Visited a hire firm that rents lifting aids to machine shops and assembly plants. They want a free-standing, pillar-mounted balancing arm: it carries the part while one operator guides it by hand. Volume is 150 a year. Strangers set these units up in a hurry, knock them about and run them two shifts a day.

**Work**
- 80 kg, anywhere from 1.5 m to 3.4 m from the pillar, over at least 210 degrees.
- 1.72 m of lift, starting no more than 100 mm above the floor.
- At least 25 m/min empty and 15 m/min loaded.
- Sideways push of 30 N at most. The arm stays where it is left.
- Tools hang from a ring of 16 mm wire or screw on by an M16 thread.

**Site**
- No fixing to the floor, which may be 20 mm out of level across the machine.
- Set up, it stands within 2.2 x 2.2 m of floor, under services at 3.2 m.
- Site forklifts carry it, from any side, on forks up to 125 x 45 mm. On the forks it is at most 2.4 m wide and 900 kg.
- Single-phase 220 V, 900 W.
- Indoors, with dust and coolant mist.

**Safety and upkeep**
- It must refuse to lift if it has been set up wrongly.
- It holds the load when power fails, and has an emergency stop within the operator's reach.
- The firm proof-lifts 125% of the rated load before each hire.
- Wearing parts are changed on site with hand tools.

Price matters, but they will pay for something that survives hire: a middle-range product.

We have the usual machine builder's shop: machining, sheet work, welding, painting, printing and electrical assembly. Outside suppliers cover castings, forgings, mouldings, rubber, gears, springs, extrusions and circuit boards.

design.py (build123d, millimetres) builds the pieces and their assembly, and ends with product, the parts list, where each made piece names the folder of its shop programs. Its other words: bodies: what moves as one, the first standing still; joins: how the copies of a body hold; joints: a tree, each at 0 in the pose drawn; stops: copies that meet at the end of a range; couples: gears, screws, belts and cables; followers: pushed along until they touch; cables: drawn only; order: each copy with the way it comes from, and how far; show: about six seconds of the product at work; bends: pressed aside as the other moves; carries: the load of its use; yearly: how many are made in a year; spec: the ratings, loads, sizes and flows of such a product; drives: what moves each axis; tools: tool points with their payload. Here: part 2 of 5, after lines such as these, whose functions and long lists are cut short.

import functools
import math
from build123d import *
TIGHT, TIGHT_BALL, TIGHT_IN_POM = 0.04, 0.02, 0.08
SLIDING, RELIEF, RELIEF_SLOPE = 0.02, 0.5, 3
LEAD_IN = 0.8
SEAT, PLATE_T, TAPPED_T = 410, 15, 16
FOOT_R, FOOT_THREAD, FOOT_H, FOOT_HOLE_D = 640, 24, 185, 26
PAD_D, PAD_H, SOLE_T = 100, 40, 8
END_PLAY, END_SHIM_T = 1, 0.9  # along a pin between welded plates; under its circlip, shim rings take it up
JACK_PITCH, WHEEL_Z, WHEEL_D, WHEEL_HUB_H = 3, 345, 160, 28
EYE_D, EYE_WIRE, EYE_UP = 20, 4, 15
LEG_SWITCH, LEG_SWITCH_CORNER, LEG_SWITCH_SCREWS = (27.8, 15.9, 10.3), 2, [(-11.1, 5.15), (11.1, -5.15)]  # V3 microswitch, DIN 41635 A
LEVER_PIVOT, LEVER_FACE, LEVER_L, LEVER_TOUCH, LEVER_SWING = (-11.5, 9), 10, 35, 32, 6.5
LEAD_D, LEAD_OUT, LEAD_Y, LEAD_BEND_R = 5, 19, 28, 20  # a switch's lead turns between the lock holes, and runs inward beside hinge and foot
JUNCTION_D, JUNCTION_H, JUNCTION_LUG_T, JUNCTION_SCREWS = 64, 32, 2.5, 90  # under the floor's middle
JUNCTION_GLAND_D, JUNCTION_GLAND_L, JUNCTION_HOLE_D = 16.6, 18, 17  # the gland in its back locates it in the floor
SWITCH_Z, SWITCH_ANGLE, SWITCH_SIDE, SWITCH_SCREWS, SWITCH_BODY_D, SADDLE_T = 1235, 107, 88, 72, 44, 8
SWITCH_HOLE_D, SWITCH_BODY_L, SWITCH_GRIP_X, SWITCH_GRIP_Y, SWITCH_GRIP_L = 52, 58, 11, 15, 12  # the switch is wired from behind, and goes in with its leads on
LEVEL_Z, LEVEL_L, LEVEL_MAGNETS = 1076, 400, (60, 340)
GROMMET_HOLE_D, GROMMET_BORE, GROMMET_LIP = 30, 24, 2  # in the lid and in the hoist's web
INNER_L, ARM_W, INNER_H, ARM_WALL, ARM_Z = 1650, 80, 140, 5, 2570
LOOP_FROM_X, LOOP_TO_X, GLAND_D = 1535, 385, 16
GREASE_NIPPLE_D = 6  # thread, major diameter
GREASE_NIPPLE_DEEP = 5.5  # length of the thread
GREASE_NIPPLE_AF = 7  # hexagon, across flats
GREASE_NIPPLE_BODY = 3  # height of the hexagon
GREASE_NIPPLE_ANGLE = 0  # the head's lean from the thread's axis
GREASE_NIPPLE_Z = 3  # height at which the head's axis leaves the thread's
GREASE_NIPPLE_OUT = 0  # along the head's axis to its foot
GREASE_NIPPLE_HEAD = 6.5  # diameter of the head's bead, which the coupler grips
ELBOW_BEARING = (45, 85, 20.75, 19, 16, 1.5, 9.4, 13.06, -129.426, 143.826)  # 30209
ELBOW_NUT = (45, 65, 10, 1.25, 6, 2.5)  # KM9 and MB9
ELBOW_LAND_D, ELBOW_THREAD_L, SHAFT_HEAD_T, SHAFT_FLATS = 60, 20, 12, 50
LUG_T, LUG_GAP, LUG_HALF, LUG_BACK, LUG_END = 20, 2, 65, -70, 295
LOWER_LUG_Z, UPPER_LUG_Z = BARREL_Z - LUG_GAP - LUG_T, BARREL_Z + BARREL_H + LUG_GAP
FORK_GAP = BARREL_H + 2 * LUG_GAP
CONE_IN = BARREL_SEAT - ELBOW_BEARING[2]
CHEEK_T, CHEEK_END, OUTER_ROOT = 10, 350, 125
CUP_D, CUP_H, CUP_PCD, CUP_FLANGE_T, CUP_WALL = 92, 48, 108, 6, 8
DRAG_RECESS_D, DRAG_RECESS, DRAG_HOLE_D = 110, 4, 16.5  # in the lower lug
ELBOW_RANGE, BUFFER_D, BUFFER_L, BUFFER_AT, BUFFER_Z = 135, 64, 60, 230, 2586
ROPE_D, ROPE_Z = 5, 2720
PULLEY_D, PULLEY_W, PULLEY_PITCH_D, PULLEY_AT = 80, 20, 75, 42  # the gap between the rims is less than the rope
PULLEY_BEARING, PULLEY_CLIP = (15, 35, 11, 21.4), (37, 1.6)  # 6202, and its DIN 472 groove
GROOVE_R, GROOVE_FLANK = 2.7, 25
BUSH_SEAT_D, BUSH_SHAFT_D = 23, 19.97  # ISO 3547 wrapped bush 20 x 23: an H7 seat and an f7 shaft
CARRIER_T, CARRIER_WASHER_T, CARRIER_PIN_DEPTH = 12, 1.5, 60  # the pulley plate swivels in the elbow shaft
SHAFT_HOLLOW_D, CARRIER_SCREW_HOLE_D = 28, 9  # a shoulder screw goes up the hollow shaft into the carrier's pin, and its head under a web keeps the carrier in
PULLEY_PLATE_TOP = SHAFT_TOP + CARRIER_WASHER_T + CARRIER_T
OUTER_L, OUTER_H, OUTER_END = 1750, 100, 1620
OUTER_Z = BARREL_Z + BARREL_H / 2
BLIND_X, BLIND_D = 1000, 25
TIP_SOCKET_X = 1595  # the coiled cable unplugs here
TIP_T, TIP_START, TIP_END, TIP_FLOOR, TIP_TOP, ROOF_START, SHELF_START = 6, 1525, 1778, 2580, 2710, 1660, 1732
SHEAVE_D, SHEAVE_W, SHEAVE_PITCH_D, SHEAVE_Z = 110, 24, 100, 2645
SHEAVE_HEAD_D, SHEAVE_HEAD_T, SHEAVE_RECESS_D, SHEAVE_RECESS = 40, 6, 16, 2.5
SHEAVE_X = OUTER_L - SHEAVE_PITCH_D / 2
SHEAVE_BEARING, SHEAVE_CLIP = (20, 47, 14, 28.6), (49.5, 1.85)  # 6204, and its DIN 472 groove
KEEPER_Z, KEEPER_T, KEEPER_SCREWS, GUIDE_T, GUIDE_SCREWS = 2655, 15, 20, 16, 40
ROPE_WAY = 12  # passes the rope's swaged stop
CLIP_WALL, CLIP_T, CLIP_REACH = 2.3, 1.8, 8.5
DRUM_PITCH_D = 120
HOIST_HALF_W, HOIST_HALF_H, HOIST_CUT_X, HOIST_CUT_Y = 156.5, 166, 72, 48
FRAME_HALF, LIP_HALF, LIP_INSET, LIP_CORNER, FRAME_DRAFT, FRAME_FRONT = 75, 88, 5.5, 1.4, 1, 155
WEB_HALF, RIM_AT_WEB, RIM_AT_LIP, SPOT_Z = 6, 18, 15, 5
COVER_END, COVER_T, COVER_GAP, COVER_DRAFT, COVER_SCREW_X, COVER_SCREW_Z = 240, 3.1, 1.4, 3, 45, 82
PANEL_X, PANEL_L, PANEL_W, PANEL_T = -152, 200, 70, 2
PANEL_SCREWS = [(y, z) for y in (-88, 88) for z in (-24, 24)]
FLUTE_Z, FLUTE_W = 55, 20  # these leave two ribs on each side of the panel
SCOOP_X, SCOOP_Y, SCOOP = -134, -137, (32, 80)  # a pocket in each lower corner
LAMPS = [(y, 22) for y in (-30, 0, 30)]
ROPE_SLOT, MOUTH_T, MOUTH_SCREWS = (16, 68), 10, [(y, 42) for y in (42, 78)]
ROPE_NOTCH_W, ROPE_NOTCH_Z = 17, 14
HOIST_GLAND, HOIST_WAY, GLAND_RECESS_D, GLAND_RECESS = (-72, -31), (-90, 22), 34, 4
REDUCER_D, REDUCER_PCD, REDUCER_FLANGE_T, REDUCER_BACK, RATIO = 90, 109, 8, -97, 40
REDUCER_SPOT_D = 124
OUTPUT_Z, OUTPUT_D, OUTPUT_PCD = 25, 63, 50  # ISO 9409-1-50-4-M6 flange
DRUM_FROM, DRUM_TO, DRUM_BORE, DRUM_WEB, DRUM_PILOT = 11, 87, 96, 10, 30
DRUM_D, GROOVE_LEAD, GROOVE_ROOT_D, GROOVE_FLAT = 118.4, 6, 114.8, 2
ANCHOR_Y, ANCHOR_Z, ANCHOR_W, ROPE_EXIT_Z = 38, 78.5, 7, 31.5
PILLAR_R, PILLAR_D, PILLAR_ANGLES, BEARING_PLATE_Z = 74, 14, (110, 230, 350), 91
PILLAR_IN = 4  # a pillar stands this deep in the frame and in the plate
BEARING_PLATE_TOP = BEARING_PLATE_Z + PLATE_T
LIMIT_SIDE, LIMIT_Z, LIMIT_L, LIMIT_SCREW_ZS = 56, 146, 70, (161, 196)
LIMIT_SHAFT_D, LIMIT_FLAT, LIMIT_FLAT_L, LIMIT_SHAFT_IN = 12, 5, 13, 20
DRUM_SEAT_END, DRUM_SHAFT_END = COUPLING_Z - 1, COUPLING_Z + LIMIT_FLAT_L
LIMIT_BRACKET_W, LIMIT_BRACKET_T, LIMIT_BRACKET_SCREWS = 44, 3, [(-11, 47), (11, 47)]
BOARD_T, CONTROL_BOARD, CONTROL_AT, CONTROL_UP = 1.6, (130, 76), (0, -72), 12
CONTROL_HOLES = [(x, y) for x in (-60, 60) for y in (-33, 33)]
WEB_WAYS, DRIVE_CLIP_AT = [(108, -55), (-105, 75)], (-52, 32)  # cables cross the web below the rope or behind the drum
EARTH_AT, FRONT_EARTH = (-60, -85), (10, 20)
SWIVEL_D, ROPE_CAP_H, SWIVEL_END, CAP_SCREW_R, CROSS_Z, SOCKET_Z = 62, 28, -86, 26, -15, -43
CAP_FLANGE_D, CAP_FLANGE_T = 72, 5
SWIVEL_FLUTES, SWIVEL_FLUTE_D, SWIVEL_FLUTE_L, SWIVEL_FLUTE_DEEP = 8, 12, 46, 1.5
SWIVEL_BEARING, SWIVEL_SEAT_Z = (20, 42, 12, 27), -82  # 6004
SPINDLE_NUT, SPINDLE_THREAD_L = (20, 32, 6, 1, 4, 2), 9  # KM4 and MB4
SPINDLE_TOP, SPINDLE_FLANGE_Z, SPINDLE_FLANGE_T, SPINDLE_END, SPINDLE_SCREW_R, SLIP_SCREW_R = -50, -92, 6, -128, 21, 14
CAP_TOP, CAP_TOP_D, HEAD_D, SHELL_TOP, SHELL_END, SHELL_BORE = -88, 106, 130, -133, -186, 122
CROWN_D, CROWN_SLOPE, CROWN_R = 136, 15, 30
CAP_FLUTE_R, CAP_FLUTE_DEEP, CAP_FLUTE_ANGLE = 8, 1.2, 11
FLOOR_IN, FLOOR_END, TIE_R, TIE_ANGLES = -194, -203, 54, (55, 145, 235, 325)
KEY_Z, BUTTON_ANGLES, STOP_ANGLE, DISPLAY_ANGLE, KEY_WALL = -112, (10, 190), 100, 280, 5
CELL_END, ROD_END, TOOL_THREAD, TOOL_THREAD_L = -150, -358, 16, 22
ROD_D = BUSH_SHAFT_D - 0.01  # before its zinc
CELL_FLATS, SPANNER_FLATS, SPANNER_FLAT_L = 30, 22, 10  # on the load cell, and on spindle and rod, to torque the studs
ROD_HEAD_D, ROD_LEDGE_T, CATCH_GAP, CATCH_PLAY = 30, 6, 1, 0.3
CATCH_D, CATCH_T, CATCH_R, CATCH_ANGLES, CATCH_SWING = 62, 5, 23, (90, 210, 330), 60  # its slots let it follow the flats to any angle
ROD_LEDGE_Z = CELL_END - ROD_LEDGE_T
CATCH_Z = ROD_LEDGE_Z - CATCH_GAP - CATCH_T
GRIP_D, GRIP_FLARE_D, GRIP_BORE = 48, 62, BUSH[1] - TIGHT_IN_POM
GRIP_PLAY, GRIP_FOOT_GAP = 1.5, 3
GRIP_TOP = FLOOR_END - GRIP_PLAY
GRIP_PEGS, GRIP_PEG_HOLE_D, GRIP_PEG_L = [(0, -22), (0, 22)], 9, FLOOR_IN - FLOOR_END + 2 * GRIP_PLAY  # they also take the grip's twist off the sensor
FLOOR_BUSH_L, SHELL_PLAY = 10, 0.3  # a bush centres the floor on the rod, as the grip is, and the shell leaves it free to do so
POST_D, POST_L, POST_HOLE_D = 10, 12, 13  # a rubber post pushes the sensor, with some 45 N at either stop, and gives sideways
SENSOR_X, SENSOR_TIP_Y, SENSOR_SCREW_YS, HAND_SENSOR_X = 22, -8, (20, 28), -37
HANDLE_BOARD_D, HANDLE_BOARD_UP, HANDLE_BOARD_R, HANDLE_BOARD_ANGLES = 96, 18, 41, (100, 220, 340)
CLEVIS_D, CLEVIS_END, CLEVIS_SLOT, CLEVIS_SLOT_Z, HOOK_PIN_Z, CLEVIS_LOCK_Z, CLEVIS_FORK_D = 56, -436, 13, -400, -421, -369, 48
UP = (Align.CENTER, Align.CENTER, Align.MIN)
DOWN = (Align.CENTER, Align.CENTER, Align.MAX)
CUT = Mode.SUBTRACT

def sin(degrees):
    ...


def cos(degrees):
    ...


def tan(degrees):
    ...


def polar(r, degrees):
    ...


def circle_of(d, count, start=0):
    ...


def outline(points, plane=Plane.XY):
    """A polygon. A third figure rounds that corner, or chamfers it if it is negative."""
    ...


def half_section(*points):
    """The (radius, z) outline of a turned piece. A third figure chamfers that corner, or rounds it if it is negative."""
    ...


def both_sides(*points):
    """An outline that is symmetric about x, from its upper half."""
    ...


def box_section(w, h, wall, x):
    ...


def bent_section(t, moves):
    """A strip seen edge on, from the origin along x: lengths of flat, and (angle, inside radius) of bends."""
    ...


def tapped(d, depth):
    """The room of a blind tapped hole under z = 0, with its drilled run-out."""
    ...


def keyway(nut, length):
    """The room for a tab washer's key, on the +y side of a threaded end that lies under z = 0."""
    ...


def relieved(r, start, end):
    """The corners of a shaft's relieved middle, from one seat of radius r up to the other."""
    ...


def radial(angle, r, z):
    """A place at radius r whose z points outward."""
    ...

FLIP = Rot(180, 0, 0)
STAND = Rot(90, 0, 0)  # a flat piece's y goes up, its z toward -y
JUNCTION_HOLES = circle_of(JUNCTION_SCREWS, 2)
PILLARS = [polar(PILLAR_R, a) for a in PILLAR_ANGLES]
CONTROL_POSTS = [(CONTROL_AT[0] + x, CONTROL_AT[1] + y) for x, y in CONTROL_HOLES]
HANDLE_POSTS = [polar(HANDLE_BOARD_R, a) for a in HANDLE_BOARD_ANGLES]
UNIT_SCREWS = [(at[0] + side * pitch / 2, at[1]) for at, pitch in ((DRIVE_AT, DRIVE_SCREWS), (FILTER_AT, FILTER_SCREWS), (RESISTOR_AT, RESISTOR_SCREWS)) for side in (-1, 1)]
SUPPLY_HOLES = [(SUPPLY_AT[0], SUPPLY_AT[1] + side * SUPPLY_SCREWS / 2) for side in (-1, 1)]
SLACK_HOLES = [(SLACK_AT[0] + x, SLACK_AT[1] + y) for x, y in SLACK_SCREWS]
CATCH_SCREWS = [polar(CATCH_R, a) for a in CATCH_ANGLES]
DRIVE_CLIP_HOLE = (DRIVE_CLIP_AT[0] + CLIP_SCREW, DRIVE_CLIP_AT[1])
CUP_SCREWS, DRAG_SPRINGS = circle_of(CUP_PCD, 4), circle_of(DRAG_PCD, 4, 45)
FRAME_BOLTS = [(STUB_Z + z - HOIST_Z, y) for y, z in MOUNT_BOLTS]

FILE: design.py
# ---------------------------------------------------------------- elbow and outer arm

def lug(bore):
    with BuildPart() as p:
        extrude(outline(both_sides((LUG_BACK, LUG_HALF, 8), (80, LUG_HALF, 40), (LUG_END, ARM_W / 2 + CHEEK_T, 3))), LUG_T)
        Hole(bore / 2)
    return p.part


def make_upper_lug():
    return lug(ELBOW_BEARING[0])


def make_lower_lug():
    with BuildPart() as p:
        add(lug(ELBOW_LAND_D))
        with Locations((0, 0, LUG_T)):
            Cylinder(DRAG_RECESS_D / 2, DRAG_RECESS, align=DOWN, mode=CUT)
        for d, places in ((6, CUP_SCREWS), (DRAG_HOLE_D, DRAG_SPRINGS)):
            with Locations(*places):
                Hole(d / 2)
    return p.part


def make_fork_cheek():
    with BuildPart() as p:
        extrude(outline(both_sides((OUTER_ROOT, FORK_GAP / 2), (LUG_END, FORK_GAP / 2), (CHEEK_END, OUTER_H / 2, 5))), CHEEK_T)
    return p.part


def make_fork_back():
    with BuildPart() as p:
        Box(ARM_W + 2 * CHEEK_T, FORK_GAP, CHEEK_T, align=UP)
    return p.part


def make_shaft_keeper():
    with BuildPart() as p:
        with BuildSketch():
            RectangleRounded(128, 102, 30)
        extrude(amount=SHAFT_HEAD_T)
        with BuildSketch():
            Circle(ELBOW_LAND_D / 2 + 0.5)
            Rectangle(SHAFT_FLATS + 0.8, 2 * ELBOW_LAND_D, mode=Mode.INTERSECT)
        extrude(amount=SHAFT_HEAD_T, mode=CUT)
    return p.part


def make_pulley_plate():
    """It turns to halve the rope's bend, so that the rope passes the elbow's axis within 22 mm at any fold."""
    with BuildPart() as p:
        with BuildSketch():
            SlotCenterToCenter(2 * PULLEY_AT, 44)
        extrude(amount=CARRIER_T)
        Hole(BUSH_SHAFT_D / 2 + 0.15)
        with GridLocations(2 * PULLEY_AT, 0, 2, 1):
            Hole(5)
    return p.part


def make_carrier_pin():
    r, length = BUSH_SHAFT_D / 2, CARRIER_PIN_DEPTH + CARRIER_WASHER_T + CARRIER_T - 3
    with BuildPart() as p:
        revolve(half_section((0, 0), (r, 0, 1), (r, length, 0.5), (0, length)), Axis.Z)
        with Locations(FLIP):
            add(tapped(6, 13), mode=CUT)
    return p.part


ELBOW_SHAFT_L = UPPER_LUG_Z + LUG_T - LOWER_LUG_Z + LUG_GAP + ELBOW_NUT[2] + 4
SHAFT_WEB_TOP = SHAFT_HEAD_T - CARRIER_PIN_DEPTH - 2
SHAFT_WEB_Z = SHAFT_HEAD_T - CARRIER_PIN_DEPTH - GRIP_PEG_L + END_PLAY


def make_elbow_shaft():
    r, bore, hollow = ELBOW_BEARING[0] / 2, BUSH_SEAT_D / 2, SHAFT_HOLLOW_D / 2
    seat, run_out, cone = r - SLIDING / 2, ELBOW_THREAD_L - ELBOW_SHAFT_L, LUG_T + LUG_GAP + CONE_IN + ELBOW_BEARING[3] + 2
    with BuildPart() as p:
        revolve(half_section((hollow, -ELBOW_SHAFT_L, 1), (r, -ELBOW_SHAFT_L, 1.2), (r, run_out), (seat, run_out + 1), *relieved(seat, cone - FORK_GAP - 2 * LUG_T, -cone), (seat, 0),
                             (ELBOW_LAND_D / 2, 0), (ELBOW_LAND_D / 2, SHAFT_HEAD_T, 1), (bore, SHAFT_HEAD_T, 0.5), (bore, SHAFT_WEB_TOP), (0, SHAFT_WEB_TOP), (0, SHAFT_WEB_Z), (hollow, SHAFT_WEB_Z)), Axis.Z)
        Hole(CARRIER_SCREW_HOLE_D / 2)
        with GridLocations(SHAFT_FLATS + 10, 0, 2, 1):
            Box(10, ELBOW_LAND_D, SHAFT_HEAD_T, align=UP, mode=CUT)
        with Locations((0, 0, -ELBOW_SHAFT_L)):
            add(keyway(ELBOW_NUT, ELBOW_THREAD_L), mode=CUT)
    return p.part


def seal_sleeve(length):
    bore, r = ELBOW_BEARING[0] / 2 + 0.02, (ELBOW_LAND_D - SLIDING) / 2
    with BuildPart() as p:
        revolve(half_section((bore, 0, 0.5), (r, 0, 1), (r, length, 1), (bore, length, 0.5)), Axis.Z)
    return p.part


def make_upper_sleeve():
    return seal_sleeve(CONE_IN + LUG_GAP)


def make_lower_sleeve():
    return seal_sleeve(CONE_IN + LUG_T + 2 * LUG_GAP)


def make_elbow_cup():
    r = CUP_D / 2
    with BuildPart() as p:
        revolve(half_section((0, -CUP_H), (r, -CUP_H, 3), (r, -CUP_FLANGE_T), (61, -CUP_FLANGE_T, 0.5), (61, 0), (r - CUP_WALL, 0), (r - CUP_WALL, 6 - CUP_H), (0, 6 - CUP_H)), Axis.Z)
        for d, places in ((6.6, CUP_SCREWS), (5, DRAG_SPRINGS)):
            with Locations(*places):
                Hole(d / 2)
    return p.part


def rope_wheel(d, w, pitch_d, bearing, clip_d, clip_w):
    """A grooved wheel with its bearing's seat between a shoulder and a DIN 472 groove."""
    seat, half, root = (bearing[1] - TIGHT_IN_POM) / 2, bearing[2] / 2, (pitch_d - ROPE_D) / 2
    point = root + GROOVE_R - GROOVE_R / sin(GROOVE_FLANK)
    mouth = (d / 2 - point) * tan(GROOVE_FLANK)
    with BuildPart() as p:
        revolve(half_section((seat, -w / 2, 0.5), (d / 2, -w / 2, 2), (d / 2, -mouth), (point, 0, -GROOVE_R), (d / 2, mouth), (d / 2, w / 2, 2), (seat - 2.5, w / 2),
                             (seat - 2.5, half), (seat, half), (seat, -half), (clip_d / 2, -half), (clip_d / 2, -half - clip_w), (seat, -half - clip_w)), Axis.Z)
    return p.part


def make_elbow_pulley():
    return rope_wheel(PULLEY_D, PULLEY_W, PULLEY_PITCH_D, PULLEY_BEARING, *PULLEY_CLIP)


def make_tip_sheave():
    return rope_wheel(SHEAVE_D, SHEAVE_W, SHEAVE_PITCH_D, SHEAVE_BEARING, *SHEAVE_CLIP)


def make_pulley_sleeve():
    collar, r = ROPE_Z - PULLEY_BEARING[2] / 2 - PULLEY_PLATE_TOP, PULLEY_BEARING[0] / 2
    top = collar + PULLEY_BEARING[2] - 0.2
    with BuildPart() as p:
        revolve(half_section((5.25, 0), (10, 0), (10, collar), (r, collar), (r, top, 0.5), (5.25, top)), Axis.Z)
    return p.part


def make_outer_arm():
    with BuildPart() as p:
        extrude(box_section(ARM_W, OUTER_H, ARM_WALL, OUTER_ROOT), OUTER_END - OUTER_ROOT)
        for d, place in ((GLAND_D, Pos(LOOP_TO_X, 0, -OUTER_H / 2)), (12, Pos(TIP_SOCKET_X, 0, -OUTER_H / 2)), (BLIND_D, Pos(BLIND_X, -ARM_W / 2) * STAND)):
            with Locations(place):
                Hole(d / 2, 10)
    return p.part


def make_tip_cheek():
    low, high = OUTER_Z - OUTER_H / 2, OUTER_Z + OUTER_H / 2
    with BuildPart() as p:
        extrude(outline([(TIP_START, low, 3), (OUTER_END, low, 20), (1690, TIP_FLOOR, 30), (TIP_END, TIP_FLOOR), (TIP_END, TIP_TOP), (ROOF_START, TIP_TOP), (TIP_START, high, 3)]), TIP_T)
        with Locations((SHEAVE_X, SHEAVE_Z)):
            Hole(SHEAVE_BEARING[0] / 2)
    return p.part


def make_tip_front():
    with BuildPart() as p:
        Box(ARM_W, TIP_TOP - TIP_FLOOR, TIP_T, align=(Align.CENTER, Align.MIN, Align.MIN))
        with Locations((0, KEEPER_Z - TIP_FLOOR)), GridLocations(KEEPER_SCREWS, 0, 2, 1):
            Hole(3.3)
    return p.part


def make_tip_roof():
    with BuildPart() as p:
        Box(TIP_END - TIP_T - ROOF_START, ARM_W, TIP_T, align=(Align.MIN, Align.CENTER, Align.MIN))
    return p.part


def make_tip_shelf():
    with BuildPart() as p:
        with Locations((SHELF_START - OUTER_L, 0)):
            Box(TIP_END - TIP_T - SHELF_START, ARM_W, TIP_T, align=(Align.MIN, Align.CENTER, Align.MIN))
        Hole(10)
        with GridLocations(0, GUIDE_SCREWS, 1, 2):
            Hole(2.5)
    return p.part


def make_rope_keeper():
    with BuildPart() as p:
        with BuildSketch():
            RectangleRounded(44, 40, 3)
        extrude(amount=KEEPER_T)
        with GridLocations(KEEPER_SCREWS, 0, 2, 1):
            Hole(3)
    return p.part


def make_rope_guide():
    with BuildPart() as p:
        revolve(half_section((ROPE_WAY / 2, -GUIDE_T, 2), (28, -GUIDE_T, 2), (28, 0), (9.8, 0), (9.8, 4, 0.5), (ROPE_WAY / 2, 4)), Axis.Z)
        with GridLocations(0, GUIDE_SCREWS, 1, 2):
            Hole(2.75)
    return p.part


def make_sheave_pin():
    r, groove = SHEAVE_BEARING[0] / 2 - 0.01, -ARM_W - 2 * TIP_T - END_PLAY
    with BuildPart() as p:
        revolve(half_section((0, groove - 5), (r, groove - 5, 1), (r, groove - 1.3), (9.5, groove - 1.3), (9.5, groove), (r, groove), (r, 0),
                             (SHEAVE_HEAD_D / 2, 0), (SHEAVE_HEAD_D / 2, SHEAVE_HEAD_T, 1.5), (0, SHEAVE_HEAD_T)), Axis.Z)
        with Locations((0, 0, SHEAVE_HEAD_T)):
            Hole(SHEAVE_RECESS_D / 2, SHEAVE_RECESS)
    return p.part


def make_sheave_spacer():
    with BuildPart() as p:
        Cylinder(13.5, (ARM_W - SHEAVE_BEARING[2] - END_PLAY) / 2, align=UP)
        Hole(10.5)
    return p.part

# ---------------------------------------------------------------- hoist

def hoist_outline(inset, z=0, corners=0):
    """The hoist's eight-sided section, moved in all round, and its slanted sides some more."""
    turn = math.degrees(math.atan2(HOIST_CUT_Y, HOIST_CUT_X))
    w, h, r = HOIST_HALF_W - inset, HOIST_HALF_H - inset, 26 - inset
    x = HOIST_HALF_W - HOIST_CUT_X - inset * tan(turn / 2) - corners / sin(turn)
    y = HOIST_HALF_H - HOIST_CUT_Y - inset * tan(45 - turn / 2) - corners / cos(turn)
    return outline(both_sides((w, y, r), (x, h, r), (-x, h, r), (-w, y, r)), Plane.XY.offset(z))


def frame_casting(half):
    """The frame as cast: a drafted rim round a web."""
    with BuildPart() as p:
        loft([hoist_outline(abs(z) * tan(FRAME_DRAFT), z) for z in (-half, 0, half)], ruled=True)
        rim = RIM_AT_WEB + (RIM_AT_LIP - RIM_AT_WEB) * (half - WEB_HALF) / (LIP_HALF - WEB_HALF)
        for side in (-1, 1):
            loft([hoist_outline(RIM_AT_WEB, side * WEB_HALF), hoist_outline(rim, side * half)], ruled=True, mode=CUT)
        webs = [face for face in p.faces().filter_by(Plane.XY) if abs(abs(face.center().Z) - WEB_HALF) < 0.01]
        fillet([edge for face in webs for edge in face.edges()], 5)
    return p.part


def make_hoist_frame():
    with BuildPart() as p:
        add(frame_casting(LIP_HALF))
        for side in (-1, 1):
            with BuildSketch(Plane.XY.offset(side * FRAME_HALF)):
                Rectangle(400, 400)
                add(hoist_outline(LIP_INSET, corners=LIP_CORNER), mode=CUT)
            extrude(amount=side * 20, mode=CUT)
        Hole(REDUCER_D / 2)
        with Locations((0, 0, -SPOT_Z)):
            Cylinder(REDUCER_SPOT_D / 2, 3, align=DOWN, mode=CUT)
        with Locations(*[(x, y, SPOT_Z) for x, y in PILLARS]):
            Cylinder(12, 3, align=UP, mode=CUT)
            Cylinder(PILLAR_D / 2, PILLAR_IN, align=DOWN, mode=CUT)
        for d, places in ((6, circle_of(REDUCER_PCD, 4)), (9, PILLARS), (4, UNIT_SCREWS + SLACK_HOLES + [EARTH_AT]), (3.4, SUPPLY_HOLES), (GROMMET_HOLE_D, WEB_WAYS)):
            with Locations(*places):
                Hole(d / 2)
        front, rear = Plane.YZ.offset(FRAME_FRONT), Plane.YZ.offset(PANEL_X)
        with BuildSketch(front):
            Rectangle(400, 400)
        extrude(amount=5, mode=CUT)
        with BuildSketch(front):
            with Locations((DRUM_PITCH_D / 2, ROPE_NOTCH_Z)):
                Rectangle(ROPE_NOTCH_W, LIP_HALF, align=(Align.CENTER, Align.MIN))
            for d, places in ((10, FRAME_BOLTS), (5, MOUTH_SCREWS), (4, [FRONT_EARTH]), (16, [HOIST_WAY])):
                with Locations(*places):
                    Circle(d / 2)
        extrude(amount=-18, mode=CUT)
        with BuildSketch(rear):
            RectangleRounded(PANEL_L + 2, PANEL_W + 2, 7)
            with GridLocations(0, 2 * FLUTE_Z, 1, 2):
                RectangleRounded(PANEL_L + 2, FLUTE_W, 7)
        extrude(amount=-10, mode=CUT)
        for side in (1, -1):
            with BuildSketch(Plane.YZ.offset(side * SCOOP_X)):
                with Locations((SCOOP_Y, 0)):
                    RectangleRounded(*SCOOP, 7)
            extrude(amount=-side * 30, mode=CUT)
        with BuildSketch(rear):
            for d, places in ((4, PANEL_SCREWS), (10, LAMPS)):
                with Locations(*places):
                    Circle(d / 2)
        extrude(amount=15, mode=CUT)
        with Locations(*[Pos(x, y, z) * STAND for x in (-COVER_SCREW_X, COVER_SCREW_X) for y in (-HOIST_HALF_H, HOIST_HALF_H) for z in (-COVER_SCREW_Z, COVER_SCREW_Z)]):
            Hole(2, 22)
        with Locations(Pos(HOIST_GLAND[0], -HOIST_HALF_H, HOIST_GLAND[1]) * STAND):
            CounterBoreHole(8, GLAND_RECESS_D / 2, GLAND_RECESS, 22)
    return p.part


def cover_body(inset, below=0):
    """A cover's faceted shape, from its rim at z = 0 outward."""
    edge, depth = FRAME_HALF * tan(FRAME_DRAFT), COVER_END - FRAME_HALF
    w, h, turn = HOIST_HALF_W - edge, HOIST_HALF_H - edge, math.degrees(math.atan2(HOIST_CUT_X, HOIST_CUT_Y))
    facets = [((0, 0, depth), 0, 90)]  # a point of each, the way it faces, and its lean
    for a in (0, 180):
        facets += [((*polar(w, a), 0), a, COVER_DRAFT), ((*polar(92, a), depth), a, 58)]
        facets += [((*polar(h, a + 90), 0), a + 90, COVER_DRAFT), ((*polar(108, a + 90), depth), a + 90, 40)]
    for sx, sy in ((1, 1), (-1, 1), (1, -1), (-1, -1)):
        rim = Vector(sx * HOIST_HALF_W, sy * (HOIST_HALF_H - HOIST_CUT_Y))
        facing = math.degrees(math.atan2(sy * sin(turn), sx * cos(turn)))
        facets.append((rim - Vector(*polar(edge, facing)), facing, COVER_DRAFT + 5))
    with BuildPart() as p:
        with Locations((0, 0, -30)):
            Box(500, 500, 300, align=UP)
        for point, facing, lean in facets:
            normal = Vector(*polar(cos(lean), facing), sin(lean))
            split(bisect_by=Plane(Vector(point) - normal * inset, z_dir=normal), keep=Keep.BOTTOM)
        fillet([e for e in p.edges() if e.center().Z > -29], 14 - inset)
        split(bisect_by=Plane.XY.offset(-below))
    return p.part


def make_hoist_cover():
    with BuildPart() as p:
        add(cover_body(0, -COVER_GAP))
        add(cover_body(COVER_T, 1), mode=CUT)
        with Locations(*[Pos(x, 0, COVER_SCREW_Z - FRAME_HALF) * STAND for x in (-COVER_SCREW_X, COVER_SCREW_X)]):
            Hole(2.5)
    return p.part


def make_lamp_panel():
    with BuildPart() as p:
        with BuildSketch():
            RectangleRounded(PANEL_L, PANEL_W, 6)
        extrude(amount=PANEL_T)
        for d, places in ((4.5, PANEL_SCREWS), (8, LAMPS)):
            with Locations(*places):
                Hole(d / 2)
    return p.part


def make_rope_mouth():
    with BuildPart() as p:
        with BuildSketch():
            with Locations((DRUM_PITCH_D / 2, sum(ROPE_SLOT) / 2)):
                RectangleRounded(56, 66, 6)
                SlotOverall(ROPE_SLOT[1] - ROPE_SLOT[0], ROPE_WAY, rotation=90, mode=CUT)
        extrude(amount=MOUTH_T)
        with Locations(*MOUTH_SCREWS):
            Hole(2.75)
    return p.part


def drum_blank(d=DRUM_D):
    r, bore, web = d / 2, DRUM_BORE / 2, OUTPUT_Z + DRUM_WEB
    with BuildPart() as p:
        revolve(half_section((bore, DRUM_FROM, 0.5), (r, DRUM_FROM), (r, DRUM_TO), (bore, DRUM_TO, 0.5), (bore, web), (DRUM_PILOT / 2, web, 0.5), (DRUM_PILOT / 2, OUTPUT_Z),
                             (OUTPUT_D / 2, OUTPUT_Z), (OUTPUT_D / 2, OUTPUT_Z - 3, 0.5), (bore, OUTPUT_Z - 3)), Axis.Z)
    return p.part


def make_drum():
    root, deep = GROOVE_ROOT_D / 2, (DRUM_D - GROOVE_ROOT_D) / 2 + 0.1
    groove = outline([(root, -GROOVE_FLAT / 2), (root + deep, -GROOVE_FLAT / 2 - deep), (root + deep, GROOVE_FLAT / 2 + deep), (root, GROOVE_FLAT / 2)], Plane.XZ)
    turn = Solid.sweep(groove.face(), Edge.make_helix(GROOVE_LEAD, GROOVE_LEAD, root), is_frenet=True)
    with BuildPart() as p:
        add(drum_blank())
        for k in range(1, DRUM_TO // GROOVE_LEAD + 2):
            add(Pos(0, 0, k * GROOVE_LEAD) * turn, mode=CUT, clean=False)
        with Locations(*circle_of(OUTPUT_PCD, 4, 45)):
            Hole(3.3)
        with Locations((OUTPUT_PCD / 2, 0)):
            Hole(3)
        with Locations((40, ANCHOR_Y, ANCHOR_Z - ANCHOR_W / 2)):
            Box(40, ANCHOR_W, 20, align=UP, mode=CUT)  # the rope's way to its stop
    return p.part


def make_drum_shaft():
    web, seat, pilot = OUTPUT_Z + DRUM_WEB, BEARING_PLATE_TOP - SHEAVE_BEARING[2], DRUM_PILOT / 2 - 0.01
    r, end = (SHEAVE_BEARING[0] + 0.01) / 2, (LIMIT_SHAFT_D - SLIDING) / 2  # k5, g6
    with BuildPart() as p:
        revolve(half_section((0, web - 6), (pilot, web - 6, 0.5), (pilot, web), (32, web), (32, web + 8, 0.5), (12.5, web + 8), (12.5, seat), (r, seat), (r, DRUM_SEAT_END, 0.5),
                             (end, DRUM_SEAT_END), (end, DRUM_SHAFT_END, 0.5), (0, DRUM_SHAFT_END)), Axis.Z)
        with Locations(*circle_of(OUTPUT_PCD, 4, 45)):
            Hole(3.3)
        with Locations((LIMIT_FLAT, 0, DRUM_SHAFT_END)):
            Box(LIMIT_SHAFT_D, LIMIT_SHAFT_D, LIMIT_FLAT_L, align=(Align.MIN, Align.CENTER, Align.MAX), mode=CUT)
    return p.part


def make_pillar():
    r, length = (PILLAR_D - SLIDING) / 2, BEARING_PLATE_Z - SPOT_Z + 2 * PILLAR_IN
    with BuildPart() as p:
        revolve(half_section((0, 0), (r, 0, 0.5), (r, length, 0.5), (0, length)), Axis.Z)
        with Locations(FLIP, Pos(0, 0, length)):
            add(tapped(8, 18), mode=CUT)
    return p.part


def make_keeper_sleeve():
    with BuildPart() as p:
        Cylinder(10.5, BEARING_PLATE_Z - SPOT_Z - 0.5, align=UP)
        Hole(PILLAR_D / 2 + 0.25)
    return p.part


def make_bearing_plate():
    with BuildPart() as p:
        extrude(outline([(-70, -115, 10), (70, -115, 10), (94, 0, 10), (44, 0, 10), (23, 21, 10), (23, 70, 15), (-36, 94, 16), (-70, 10, 20)]), PLATE_T)  # the rope's stop lifts out through the open corner
        with Locations(FLIP):
            CounterSinkHole(SHEAVE_BEARING[1] / 2, SHEAVE_BEARING[1] / 2 + LEAD_IN, PLATE_T, 90)  # H7: the outer ring floats, as the reducer locates the drum
        with Locations(*PILLARS):
            Cylinder(PILLAR_D / 2, PILLAR_IN, align=UP, mode=CUT)
        for d, places in ((9, PILLARS), (3, CONTROL_POSTS), (4, LIMIT_BRACKET_SCREWS), (5, [DRIVE_CLIP_HOLE])):
            with Locations(*places):
                Hole(d / 2)
    return p.part


LIMIT_FOOT, LIMIT_BEND_R, LIMIT_LEG = 24, 3, 96
LIMIT_MOVES = [LIMIT_FOOT, (90, LIMIT_BEND_R), LIMIT_LEG]
LIMIT_TOE_Y = LIMIT_SIDE / 2 + LIMIT_BRACKET_T + LIMIT_BEND_R + LIMIT_FOOT


def make_limit_bracket():
    with BuildPart() as p:
        extrude(bent_section(LIMIT_BRACKET_T, LIMIT_MOVES), LIMIT_BRACKET_W / 2, both=True)
        with Locations(*[(LIMIT_TOE_Y - y, x) for x, y in LIMIT_BRACKET_SCREWS]):
            Hole(2.25)
        with BuildSketch(Plane.YZ.offset(LIMIT_FOOT)):
            with Locations(*[(0, z - BEARING_PLATE_TOP) for z in LIMIT_SCREW_ZS]):
                Circle(2.25)
        extrude(amount=10, mode=CUT)
    return p.part


def make_control_board():
    with BuildPart() as p:
        Box(*CONTROL_BOARD, BOARD_T, align=UP)
        with Locations(*CONTROL_HOLES):
            Hole(1.6)
    return p.part


# ---------------------------------------------------------------- handle

CAP_SCREWS = circle_of(2 * CAP_SCREW_R, 4, 45)
FLUTES = circle_of(SWIVEL_D + SWIVEL_FLUTE_D - 2 * SWIVEL_FLUTE_DEEP, SWIVEL_FLUTES, 180 / SWIVEL_FLUTES)
CAP_LEAN = math.degrees(math.atan2((HEAD_D - 2 - CAP_TOP_D) / 2, CAP_TOP - SHELL_TOP))


def on_cap(angle):
    """A button's seat on the cone of the handle's cap, z outward."""
    return radial(angle, CAP_TOP_D / 2 + (CAP_TOP - KEY_Z) * tan(CAP_LEAN), KEY_Z) * Rot(0, -CAP_LEAN, 0) * Pos(0, 0, 0.5)


def spanner_flats(across, z, length):
    """The room of two spanner flats that face along x, from z upward."""
    with BuildPart() as room:
        with Locations((0, 0, z)), GridLocations(across + 10, 0, 2, 1):
            Box(10, 2 * across, length, align=UP)
    return room.part


def make_rope_cap():
    r, spigot = SWIVEL_D / 2, SWIVEL_BEARING[1] / 2 - 0.05
    with BuildPart() as p:
        revolve(half_section((7.25, 0, 1), (CAP_FLANGE_D / 2, 0, 0.5), (CAP_FLANGE_D / 2, -CAP_FLANGE_T, 0.5), (r, -CAP_FLANGE_T), (r, -ROPE_CAP_H), (spigot, -ROPE_CAP_H),
                             (spigot, -ROPE_CAP_H - 3, 0.5), (0, -ROPE_CAP_H - 3), (0, -26), (7.25, -26)), Axis.Z)
        with Locations(*CAP_SCREWS):
            Hole(2.75)
        with Locations(radial(0, 0, CROSS_Z)):
            Hole(4)
            Cylinder(4.25, r, align=UP, mode=CUT)
        with Locations(radial(0, 22, CROSS_Z)):
            Cylinder(7, r, align=UP, mode=CUT)
        with Locations(*[Pos(0, side * SLIP_SCREW_R, -ROPE_CAP_H - 3) * FLIP for side in (-1, 1)]):
            add(tapped(3, 8), mode=CUT)
    return p.part


def make_swivel_housing():
    r, seat = SWIVEL_D / 2, (SWIVEL_BEARING[1] - TIGHT_BALL) / 2
    with BuildPart() as p:
        revolve(half_section((seat, -ROPE_CAP_H, 0.5), (r, -ROPE_CAP_H, 0.5), (r, SWIVEL_END, 1), (seat - 3, SWIVEL_END), (seat - 3, SWIVEL_SEAT_Z), (seat, SWIVEL_SEAT_Z)), Axis.Z)
        with Locations(*[(x, y, -ROPE_CAP_H) for x, y in CAP_SCREWS]):
            add(tapped(5, 14), mode=CUT)
        with Locations(radial(90, r, SOCKET_Z)):
            Hole(6, 15)
        with Locations(*[(x, y, -ROPE_CAP_H) for x, y in FLUTES]):
            Cylinder(SWIVEL_FLUTE_D / 2, SWIVEL_FLUTE_L, align=DOWN, mode=CUT)
    return p.part


def make_spindle():
    r, flange = SWIVEL_BEARING[0] / 2, SPINDLE_FLANGE_Z
    with BuildPart() as p:
        revolve(half_section((5.1, SPINDLE_TOP), (r, SPINDLE_TOP, 0.8), (r, SWIVEL_SEAT_Z), (13, SWIVEL_SEAT_Z), (13, flange), (28, flange, 0.5), (28, flange - SPINDLE_FLANGE_T), (13, flange - SPINDLE_FLANGE_T),
                             (13, SPINDLE_END, 0.5), (6, SPINDLE_END), (6, SPINDLE_END + 18), (5.1, SPINDLE_END + 18)), Axis.Z)
        for d, places in ((4, circle_of(2 * SPINDLE_SCREW_R, 3, 30)), (5, CATCH_SCREWS)):
            with Locations(*places):
                Hole(d / 2)
        add(spanner_flats(SPANNER_FLATS, SPINDLE_END, SPANNER_FLAT_L), mode=CUT)
        with Locations(radial(145, 13, flange - 12)):
            Hole(3.5, 12)
        with Locations((0, 0, SPINDLE_TOP)):
            add(keyway(SPINDLE_NUT, SPINDLE_THREAD_L), mode=CUT)
    return p.part


def make_handle_cap():
    top, foot, spigot = CAP_TOP_D / 2, HEAD_D / 2 - 1, SHELL_BORE / 2 - SHELL_PLAY
    with BuildPart() as p:
        revolve(half_section((13.3, CAP_TOP), (top, CAP_TOP, -4), (foot, SHELL_TOP), (spigot, SHELL_TOP), (spigot, SHELL_TOP - 4, 0.6), (spigot - 2.5, SHELL_TOP - 4),
                             (spigot - 2.5, SHELL_TOP + 6), (top - 3, SPINDLE_FLANGE_Z, -2), (13.3, SPINDLE_FLANGE_Z)), Axis.Z)
        with Locations(*[on_cap(a + side * CAP_FLUTE_ANGLE) * Pos(0, 0, CAP_FLUTE_R - CAP_FLUTE_DEEP - 0.5) for a in TIE_ANGLES for side in (-1, 1)]):
            Cylinder(CAP_FLUTE_R, 60, rotation=(0, 90, 0), mode=CUT)
        with Locations(*[(*polar(TIE_R, a), SHELL_TOP - 4) for a in TIE_ANGLES]):
            Cylinder(5.5, 16, align=UP)
            Cylinder(2.5, 11, align=UP, mode=CUT)
        with Locations(*[on_cap(a) for a in (*BUTTON_ANGLES, STOP_ANGLE)]):
            Cylinder(12.5, KEY_WALL, align=DOWN)
            with Locations((0, 0, -KEY_WALL)):
                Cylinder(12.5, 3, align=DOWN, mode=CUT)
            Hole(8.15, 8)
        with Locations(on_cap(DISPLAY_ANGLE)):
            Box(24, 40, KEY_WALL + 1, align=DOWN)
            Box(16.6, 32.6, 20, mode=CUT)
        with Locations(*[(x, y, CAP_TOP) for x, y in circle_of(2 * SPINDLE_SCREW_R, 3, 30)]):
            CounterSinkHole(2.25, 4.5, 6, 90)
    return p.part


def make_handle_shell():
    rim, crown = HEAD_D / 2 - 1, CROWN_D / 2
    with BuildPart() as p:
        revolve(half_section((SHELL_BORE / 2, SHELL_TOP, 0.5), (rim, SHELL_TOP), (crown, SHELL_TOP - CROWN_SLOPE, -CROWN_R), (crown, SHELL_END + CROWN_SLOPE, -CROWN_R),
                             (rim, SHELL_END), (SHELL_BORE / 2, SHELL_END, 0.5)), Axis.Z)
    return p.part


def make_handle_floor():
    spigot, r, bore = SHELL_BORE / 2 - SHELL_PLAY, HEAD_D / 2 - 1, BUSH_SEAT_D / 2
    with BuildPart() as p:
        revolve(half_section((bore, FLOOR_END), (42, FLOOR_END), (r, SHELL_END - 4), (r, SHELL_END), (spigot, SHELL_END), (spigot, SHELL_END + 4, 0.5), (47, SHELL_END + 4),
                             (47, FLOOR_IN), (bore, FLOOR_IN, 0.5)), Axis.Z)
        with Locations(*[(*polar(TIE_R, a), SHELL_END - 3) for a in TIE_ANGLES]):
            Hole(2.25)
            Cylinder(4, 15, align=DOWN, mode=CUT)
        with Locations(*HANDLE_POSTS, *[(SENSOR_X, y) for y in SENSOR_SCREW_YS]):
            Hole(1.5, 300)
        with Locations((SENSOR_X, SENSOR_TIP_Y)):
            Hole(POST_HOLE_D / 2, 300)
        with Locations((HAND_SENSOR_X, 0)):
            Hole(2.5, 300)
        with Locations(*GRIP_PEGS):
            Hole(GRIP_PEG_HOLE_D / 2, 300)
    return p.part


def make_handle_board():
    with BuildPart() as p:
        Cylinder(HANDLE_BOARD_D / 2, BOARD_T, align=UP)
        Hole(13)
        with Locations(*HANDLE_POSTS):
            Hole(1.6)
    return p.part


def make_load_rod():
    r, head, neck, end = ROD_D / 2, ROD_HEAD_D / 2, ROD_LEDGE_Z - SPANNER_FLAT_L, ROD_END - TOOL_THREAD_L
    with BuildPart() as p:
        revolve(half_section((0, CELL_END), (head, CELL_END, 0.5), (head, neck, 0.5), (r, neck, -0.8), (r, ROD_END, 0.3), (6.5, ROD_END), (6.5, ROD_END - 4),
                             (TOOL_THREAD / 2, ROD_END - 4), (TOOL_THREAD / 2, end, 1.5), (0, end)), Axis.Z)
        add(spanner_flats(SPANNER_FLATS, neck, SPANNER_FLAT_L), mode=CUT)
        with Locations((0, 0, CELL_END)):
            add(tapped(12, 18), mode=CUT)
    return p.part


def make_catch_plate():
    with BuildPart() as p:
        Cylinder(CATCH_D / 2, CATCH_T, align=UP)
        with BuildSketch():
            Circle(ROD_HEAD_D / 2 + CATCH_PLAY)
            Rectangle(SPANNER_FLATS + 2 * CATCH_PLAY, CATCH_D, mode=Mode.INTERSECT)
            for a in CATCH_ANGLES:
                SlotArc(Edge.make_three_point_arc(*[polar(CATCH_R, a + k * CATCH_SWING / 2) for k in (-1, 0, 1)]), 5.5)
        extrude(amount=CATCH_T, mode=CUT)
    return p.part


def make_catch_spacer():
    with BuildPart() as p:
        Cylinder(5, SPINDLE_FLANGE_Z - SPINDLE_FLANGE_T - CATCH_Z - CATCH_T, align=UP)
        Hole(3)
    return p.part


def make_grip():
    top, end, flare = GRIP_TOP, ROD_END + GRIP_FOOT_GAP, GRIP_FLARE_D / 2
    with BuildPart() as p:
        revolve(half_section((GRIP_BORE / 2, top, 0.5), (flare, top, 1), (flare, top - 18), (GRIP_D / 2, top - 30, -8), (GRIP_D / 2, end + 14, -8), (flare, end + 5), (flare, end, 1), (GRIP_BORE / 2, end, 0.5)), Axis.Z)
        with Locations((SENSOR_X, SENSOR_TIP_Y, top)):
            add(tapped(3, 8), mode=CUT)
        with Locations(*[(x, y, top) for x, y in GRIP_PEGS]):
            add(tapped(6, 13), mode=CUT)
    return p.part


def clevis_blank():
    r, fork = CLEVIS_D / 2, CLEVIS_FORK_D / 2
    with BuildPart() as p:
        revolve(half_section((0, ROD_END), (r, ROD_END, 1), (r, CLEVIS_SLOT_Z + 3, 1), (fork, CLEVIS_SLOT_Z + 3), (fork, CLEVIS_END, 3), (0, CLEVIS_END)), Axis.Z)
    return p.part


def make_clevis():
    with BuildPart() as p:
        add(clevis_blank())
        with Locations((0, 0, ROD_END)):
            add(tapped(TOOL_THREAD, 26), mode=CUT)
        with Locations((0, 0, CLEVIS_SLOT_Z)):
            Box(CLEVIS_SLOT, CLEVIS_D, 50, align=DOWN, mode=CUT)
        with Locations(radial(0, 0, HOOK_PIN_Z)):
            Hole(5.25, CLEVIS_D)
        with Locations(radial(180, 0, CLEVIS_LOCK_Z)):
            Cylinder(3, CLEVIS_D, align=UP, mode=CUT)
    return p.part


# ---------------------------------------------------------------- standard parts

CAP_HEAD = {3: 5.5, 4: 7, 5: 8.5, 6: 10, 8: 13, 10: 16, 12: 18}
HEXAGON = {6: (10, 4, 5.2), 10: (16, 6.4, 8.4), 12: (18, 7.5, 10.8), 16: (24, 10, 14.8)}  # across flats, head, nut
WASHER = {5: (5.3, 10, 1), 10: (10.5, 20, 2), 12: (13, 24, 2.5), 16: (17, 30, 3)}


def hexagon(flats, z=0):
    with BuildSketch(Plane.XY.offset(z)) as sketch:
        RegularPolygon(flats / 2, 6, major_radius=False)
    return sketch.sketch


def screw(d, length, head, top):
    with BuildPart() as p:
        revolve(half_section((0, -length), (d / 2, -length, min(0.6, 0.12 * d)), *head, (0, top)), Axis.Z)
        extrude(hexagon(0.75 * d if top >= d else 0.55 * d, top), -0.4 * d, mode=CUT)
    return p.part


@functools.cache
def make_cap_screw(d, length):
    return screw(d, length, [(d / 2, 0), (CAP_HEAD[d] / 2, 0), (CAP_HEAD[d] / 2, d, d / 10)], d)


@functools.cache
def make_button_screw(d, length):
    r, h = (0.95 if d < 6 else 0.875) * d, 0.55 * d
    return screw(d, length, [(d / 2, 0), (r, 0), (r, 0.15 * h), (0.9 * r, 0.4 * h), (0.4 * r, h)], h)


@functools.cache
def make_countersunk_screw(d, length):
    return screw(d, length, [(d / 2, -0.62 * d), (1.12 * d, 0)], 0)


@functools.cache
def make_set_screw(d, length):
    return screw(d, length, [(d / 2, 0)], 0)


@functools.cache
def make_shoulder_screw():
    """ISO 7379, 8 with an M6 thread; its shoulder seats on z = 0."""
    return screw(6, 11, [(3, 0), (4, 0), (4, GRIP_PEG_L), (6.5, GRIP_PEG_L), (6.5, GRIP_PEG_L + 5.5, 0.5)], GRIP_PEG_L + 5.5)


@functools.cache
def make_hex_bolt(d, length):
    with BuildPart() as p:
        revolve(half_section((0, -length), (d / 2, -length, 0.6), (d / 2, 0), (0, 0)), Axis.Z)
        extrude(hexagon(HEXAGON[d][0]), HEXAGON[d][1])
    return p.part


@functools.cache
def make_nut(d, flats=None, height=None, collar=0):
    flats, height = flats or HEXAGON[d][0], height or HEXAGON[d][2]
    with BuildPart() as p:
        extrude(hexagon(flats), height)
        if collar:
            with Locations((0, 0, height)):
                Cone(0.47 * flats, 0.4 * flats, collar, align=UP)
        Hole(d / 2)
    return p.part


@functools.cache
def make_ring(bore, outside, width):
    with BuildPart() as p:
        Cylinder(outside / 2, width, align=UP)
        Hole(bore / 2)
    return p.part


@functools.cache
def make_inner_ring(bearing):
    bore, r, width = bearing[0] / 2, bearing[3] / 2, bearing[2]
    with BuildPart() as p:
        revolve(half_section((bore, 0, 0.5), (r, 0), (r, width), (bore, width, 0.5)), Axis.Z)
    return p.part


@functools.cache
def make_outer_ring(bearing):
    bore, r, width = bearing[3] / 2 + 0.05, bearing[1] / 2, bearing[2]
    with BuildPart() as p:
        revolve(half_section((bore, 0), (r, 0, 0.5), (r, width, 0.5), (bore, width)), Axis.Z)
    return p.part


RACEWAY_ANGLE, TAPER_ROLLERS = 14.931, 19


@functools.cache
def make_bearing_cup(bearing):
    outside, width, apex = bearing[1], bearing[4], bearing[8]
    with BuildPart() as p:
        Cylinder(outside / 2, width, align=UP)
        fillet(p.edges().filter_by(GeomType.CIRCLE).sort_by(Axis.Z)[0], 1.5)
        Cone(0.04 - apex * tan(RACEWAY_ANGLE), 0.04 + (width - apex) * tan(RACEWAY_ANGLE), width, align=UP, mode=CUT)
    return p.part


@functools.cache
def make_bearing_cone(bearing):
    """The inner ring with its rollers and cage."""
    bore, outside, back, width, _, corner, roller, lean, apex, reach = bearing
    taper, length, low, high = RACEWAY_ANGLE - lean, 0.68 * width, back - 0.87 * width, back - 0.19 * width
    r_low, r_high = ((z - apex) * tan(lean - taper) + 0.05 for z in (low, high))
    cage, flare = (bore + outside) / 4 + 0.2 * roller, 0.41 * width * tan(lean)
    with BuildPart() as p:
        with Locations((0, 0, (low + high) / 2)):
            Cone(cage - flare, cage + flare, 0.82 * width)
            Cone(cage - flare - 0.12 * roller, cage + flare - 0.12 * roller, 0.82 * width, mode=CUT)
        with Locations(*[Rot(0, 0, 360 * k / TAPER_ROLLERS) * Pos(0, 0, apex) * Rot(0, lean, 0) * Pos(0, 0, reach) for k in range(TAPER_ROLLERS)]):
            Cone((reach - length / 2) * tan(taper), (reach + length / 2) * tan(taper), length)
        revolve(half_section((bore / 2, back - width), (r_low + 0.12 * roller, back - width), (r_low + 0.12 * roller, low), (r_low, low), (r_high, high),
                             (r_high + 0.35 * roller, high), (r_high + 0.35 * roller, back), (bore / 2, back, -corner)), Axis.Z)
    return p.part


@functools.cache
def make_lip_seal(shaft, outside, width):
    r, out = shaft / 2, outside / 2
    with BuildPart() as p:
        revolve(half_section((r + 1, 0), (out, 0), (out, width, 0.5), (out - 2, width), (out - 2, 2), (r + 3, 2), (r + 3, width - 2), (r + 1, width - 2), (r - 0.2, width - 3.5), (r + 1, width - 6)), Axis.Z)
    return p.part


@functools.cache
def make_slotted_nut(nut):
    d, outside, height = nut[:3]
    with BuildPart() as p:
        revolve(half_section((d / 2, 0), (outside / 2 - 3, 0), (outside / 2, 2), (outside / 2, height), (d / 2, height)), Axis.Z)
        with PolarLocations(outside / 2, 4):
            Box(5, nut[4], 3 * height, mode=CUT)
    return p.part


@functools.cache
def make_tab_washer(nut):
    """Its key lies toward +y, and the tab toward +x is bent into a slot of the nut."""
    d, outside, height, t, width, deep = nut
    flat, rim, rise = outside / 2 - 3, outside / 2 + 2, 5 * tan(25)
    with BuildPart() as p:
        revolve(half_section((d / 2 + 0.1, 0), (flat, 0), (rim, rise), (rim, rise + t), (flat, t), (d / 2 + 0.1, t)), Axis.Z)
        with PolarLocations(rim, 13):
            Box(8, width + 1, 3 * height, mode=CUT)
        with Locations((0, d / 2 - deep + 0.3)):
            Box(width - 0.3, deep, t, align=(Align.CENTER, Align.MIN, Align.MIN))
        with Locations((flat + 0.6, 0, 0.5)):
            Box(t, width - 0.3, t + 4, align=(Align.MIN, Align.CENTER, Align.MIN))
    return p.part


@functools.cache
def make_circlip(inside, outside, t):
    with BuildPart() as p:
        add(make_ring(inside, outside, t))
        Box(inside / 6, outside, 3 * t, align=(Align.CENTER, Align.MAX, Align.CENTER), mode=CUT)
    return p.part


def make_dowel(d, length):
    with BuildPart() as p:
        revolve(half_section((0, 0), (d / 2, 0, 0.6), (d / 2, length, 0.6), (0, length)), Axis.Z)
    return p.part


def make_insert():
    with BuildPart() as p:
        Cylinder(2.5, 8, align=DOWN)
        Hole(2)
    return p.part


def make_p_clip(d):
    r, reach = d / 2 + CLIP_WALL, d / 2 + CLIP_REACH
    with BuildPart() as p:
        with BuildSketch(Plane.XZ):
            with Locations((0, r)):
                Circle(r)
                Circle(d / 2, mode=CUT)
            Rectangle(reach + 6, CLIP_T, align=(Align.MIN, Align.MIN))
        extrude(amount=6, both=True)
        with Locations((reach, 0)):
            Hole(2.65)
    return p.part


@functools.cache
def make_standoff(length):
    with BuildPart() as p:
        extrude(hexagon(5.5), length)
        Cylinder(1.5, 6, align=DOWN)
        with Locations((0, 0, length)):
            Cylinder(1.5, 7, align=DOWN, mode=CUT)
    return p.part


def make_blind_grommet():
    r = BLIND_D / 2
    with BuildPart() as p:
        revolve(half_section((0, 0), (r - 4, 0), (r - 3, 2.5), (r + 3, 2.5, -1.5), (r + 3, 0), (r, 0), (r, -ARM_WALL), (r + 0.8, -ARM_WALL), (r - 0.5, -ARM_WALL - 3),
                             (r - 3, -ARM_WALL - 3), (r - 3, -1.5), (0, -1.5)), Axis.Z)
    return p.part


@functools.cache
def make_grommet(wall):
    r, bore = GROMMET_HOLE_D / 2, GROMMET_BORE / 2
    with BuildPart() as p:
        revolve(half_section((bore, GROMMET_LIP, -1.5), (r + 3, GROMMET_LIP, -1), (r + 3, 0), (r, 0), (r, -wall), (r + 0.8, -wall), (r - 0.5, -wall - 3), (bore, -wall - 3, -1.5)), Axis.Z)
    return p.part

def make_grease_nipple_nipple():
    lean = math.radians(GREASE_NIPPLE_ANGLE)
    along = (math.sin(lean), 0, math.cos(lean))
    with BuildPart() as nipple:
        Cylinder(GREASE_NIPPLE_D / 2, GREASE_NIPPLE_DEEP, align=(Align.CENTER, Align.CENTER, Align.MAX))
        chamfer(nipple.edges().group_by(Axis.Z)[0], 0.6)
        with BuildSketch():
            RegularPolygon(GREASE_NIPPLE_AF / 2, 6, major_radius=False, rotation=30)  # a flat faces +x
        extrude(amount=GREASE_NIPPLE_BODY)
        with BuildSketch(Plane(origin=(0, 0, GREASE_NIPPLE_Z), x_dir=(along[2], 0, -along[0]), z_dir=(0, -1, 0))):  # half the head
            f = GREASE_NIPPLE_OUT
            Polygon((0, 0), (3, 0), (3, f), (2.45, f + 1.4), (2.45, f + 2.8), (GREASE_NIPPLE_HEAD / 2, f + 3.8), (GREASE_NIPPLE_HEAD / 2, f + 4.9), (1.6, f + 7.5), (0, f + 7.5), align=None)
        revolve(axis=Axis((0, 0, GREASE_NIPPLE_Z), along))
        with Locations(Plane(origin=(0, 0, GREASE_NIPPLE_Z), x_dir=(along[2], 0, -along[0]), z_dir=along).offset(GREASE_NIPPLE_OUT + 7.5)):
            Cylinder(1, 1, mode=Mode.SUBTRACT)
            with Locations((0, 0, -0.9)):
                Sphere(0.9)  # the ball that closes it
        with Locations((0, 0, -GREASE_NIPPLE_DEEP)):
            Cylinder(1.25, GREASE_NIPPLE_DEEP + GREASE_NIPPLE_Z, align=(Align.CENTER, Align.CENTER, Align.MIN), mode=Mode.SUBTRACT)
    return nipple.part


def make_cable_gland():
    with BuildPart() as p:
        revolve(half_section((0, -8), (8, -8), (8, 0), (7.6, 0), (7.6, 5.5), (10.6, 5.5), (10.6, 25, -5), (0, 25)), Axis.Z)
        extrude(hexagon(19), 3.5)
        Hole(4.5)
    return p.part


def make_eye_bolt():
    with BuildPart() as p:
        Cylinder(3, 10, align=DOWN)
        Cylinder(6, 4, align=UP)
        with Locations((0, 0, EYE_UP)):
            Torus((EYE_D + EYE_WIRE) / 2, EYE_WIRE / 2, rotation=(0, 90, 0))
    return p.part


def swivel_foot(top):
    with BuildPart() as p:
        revolve(half_section((0, SOLE_T), (PAD_D / 2, SOLE_T), (PAD_D / 2, SOLE_T + 7), (18, PAD_H - 6), (18, PAD_H), (0, PAD_H)), Axis.Z)
    with BuildPart() as stud:
        revolve(half_section((0, PAD_H), (FOOT_THREAD / 2, PAD_H), (FOOT_THREAD / 2, top, 1.5), (0, top)), Axis.Z)
    return p.part, stud.part


def make_foot_pad():
    return swivel_foot(FOOT_H)[0]


def make_foot_sole():
    with BuildPart() as p:
        Cylinder(PAD_D / 2 - 2, SOLE_T, align=UP)
    return p.part


def make_foot_stud():
    return swivel_foot(FOOT_H)[1]


def make_jack_screw():
    with BuildPart() as p:
        add(swivel_foot(WHEEL_Z)[1])
        with Locations((0, 0, WHEEL_Z)):
            Box(14, 14, WHEEL_HUB_H - 1, align=UP)
        with Locations((0, 0, WHEEL_Z + WHEEL_HUB_H)):
            Cylinder(3, 18, align=DOWN, mode=CUT)
    return p.part


def make_handwheel():
    rim = WHEEL_D / 2
    with BuildPart() as p:
        revolve(half_section((rim - 17, 20, -4), (rim, 20, -4), (rim, 41, -6), (rim - 17, 41, -6)), Axis.Z)
        Cylinder(19, WHEEL_HUB_H, align=UP)
        extrude(outline([(-rim + 12, 24), (-17, 12), (17, 12), (rim - 12, 24), (rim - 12, 35), (17, WHEEL_HUB_H - 3), (-17, WHEEL_HUB_H - 3), (-rim + 12, 35)], Plane.XZ), 13, both=True)
        with Locations((rim - 12, 0, 36)):
            Cylinder(8, 8, align=UP)
        with Locations((rim - 12, 0, 42)):
            Cone(10, 11.5, 72, align=UP)
        Box(14.1, 14.1, WHEEL_HUB_H, align=UP, mode=CUT)
    return p.part


def make_leg_switch():
    length, height, t = LEG_SWITCH
    with BuildPart() as p:
        with BuildSketch():
            RectangleRounded(length, height, LEG_SWITCH_CORNER)
        extrude(amount=t)
        with Locations(*[(*LEVER_PIVOT, t / 2 + side * 2.9) for side in (-1, 1)]):
            Box(3, 3, 1.2)  # the lever's ears
        with Locations((*LEVER_PIVOT, t / 2)):
            Cylinder(0.8, 6.2, mode=CUT)
        with Locations(radial(0, length / 2, t / 2)):
            add(make_ring(LEAD_D, LEAD_D + 2, 4))  # the potted lead's sleeve
        with Locations(*LEG_SWITCH_SCREWS):
            Hole(1.55)
    return p.part


def make_leg_switch_lever():
    t = LEG_SWITCH[2]
    with BuildPart() as p:
        with Locations((*LEVER_PIVOT, t / 2)):
            Cylinder(0.75, 6)
        with Locations((LEVER_PIVOT[0], LEVER_FACE, t / 2)):
            Box(LEVER_L, 0.5, 4.4, align=(Align.MIN, Align.MAX, Align.CENTER))
    return p.part


def make_junction_box():
    """Its back is sealed on z = 0, round the fifth gland."""
    with BuildPart() as p:
        with BuildSketch():
            SlotCenterToCenter(JUNCTION_SCREWS, 14)
        extrude(amount=JUNCTION_LUG_T)
        revolve(half_section((0, 0), (JUNCTION_D / 2, 0), (JUNCTION_D / 2, JUNCTION_H, -3), (0, JUNCTION_H)), Axis.Z)
        with Locations(*[radial(45 + 90 * k, 0, JUNCTION_H / 2) for k in range(4)]):
            Cylinder(JUNCTION_GLAND_D / 2, JUNCTION_D / 2 + JUNCTION_GLAND_L, align=UP)
        revolve(half_section((0, -JUNCTION_GLAND_L), (JUNCTION_GLAND_D / 2, -JUNCTION_GLAND_L, 3), (JUNCTION_GLAND_D / 2, 0), (0, 0)), Axis.Z)
        with Locations(*JUNCTION_HOLES):
            Hole(2.75)
    return p.part


def make_buffer():
    with BuildPart() as p:
        revolve(half_section((0, -14), (5, -14, 0.6), (5, 0), (BUFFER_D / 2, 0), (BUFFER_D / 2, BUFFER_L, -10), (0, BUFFER_L)), Axis.Z)
    return p.part


def make_spirit_level():
    with BuildPart() as p:
        Box(46, 22, LEVEL_L, align=(Align.MIN, Align.CENTER, Align.MIN))
        with Locations(Pos(23, 0, LEVEL_L - 55) * STAND):
            Hole(14)
        with Locations((46, 0, LEVEL_L - 115)):
            Box(30, 30, 42, mode=CUT)
        with Locations((39, 0, LEVEL_L - 115)):
            Cylinder(6, 42)
        with Locations((23, 0, LEVEL_L - 55)):
            Cylinder(5, 30, rotation=(0, 90, 0))
        with Locations(*[(23, y, LEVEL_L / 2 - 20) for y in (-11, 11)]):
            Box(26, 2, 100, mode=CUT)
        with Locations(*[radial(0, 0, z) for z in LEVEL_MAGNETS]):
            Hole(7.5, 3)
    return p.part


def make_level_magnet():
    with BuildPart() as p:
        revolve(half_section((0, 0), (7.5, 0, 0.15), (7.5, 3, 0.15), (0, 3)), Axis.Z)
    return p.part


def make_isolator():
    with BuildPart() as p:
        with BuildSketch():
            RectangleRounded(SWITCH_SIDE, SWITCH_SIDE, 6)
        extrude(amount=14)
        Cylinder(SWITCH_BODY_D / 2, SWITCH_BODY_L, align=DOWN)
        with Locations((0, 0, -SWITCH_BODY_L)), GridLocations(2 * SWITCH_GRIP_X, 0, 2, 1):
            Cylinder(7.5, SWITCH_GRIP_L, align=DOWN)  # cord grips
        with Locations((0, SWITCH_GRIP_Y, -SWITCH_BODY_L)):
            Cylinder(6, SWITCH_GRIP_L, align=DOWN)
        Hole(4.05, 20)
        with GridLocations(SWITCH_SCREWS, 0, 2, 1):
            Hole(2.75)
    return p.part


def make_isolator_knob():
    with BuildPart() as p:
        revolve(half_section((0, -19.9), (4, -19.9), (4, 14.1), (30, 14.1), (29, 26, 2), (0, 26)), Axis.Z)
        with Locations((0, 0, 26)):
            Box(54, 13, 14, align=UP)
    return p.part
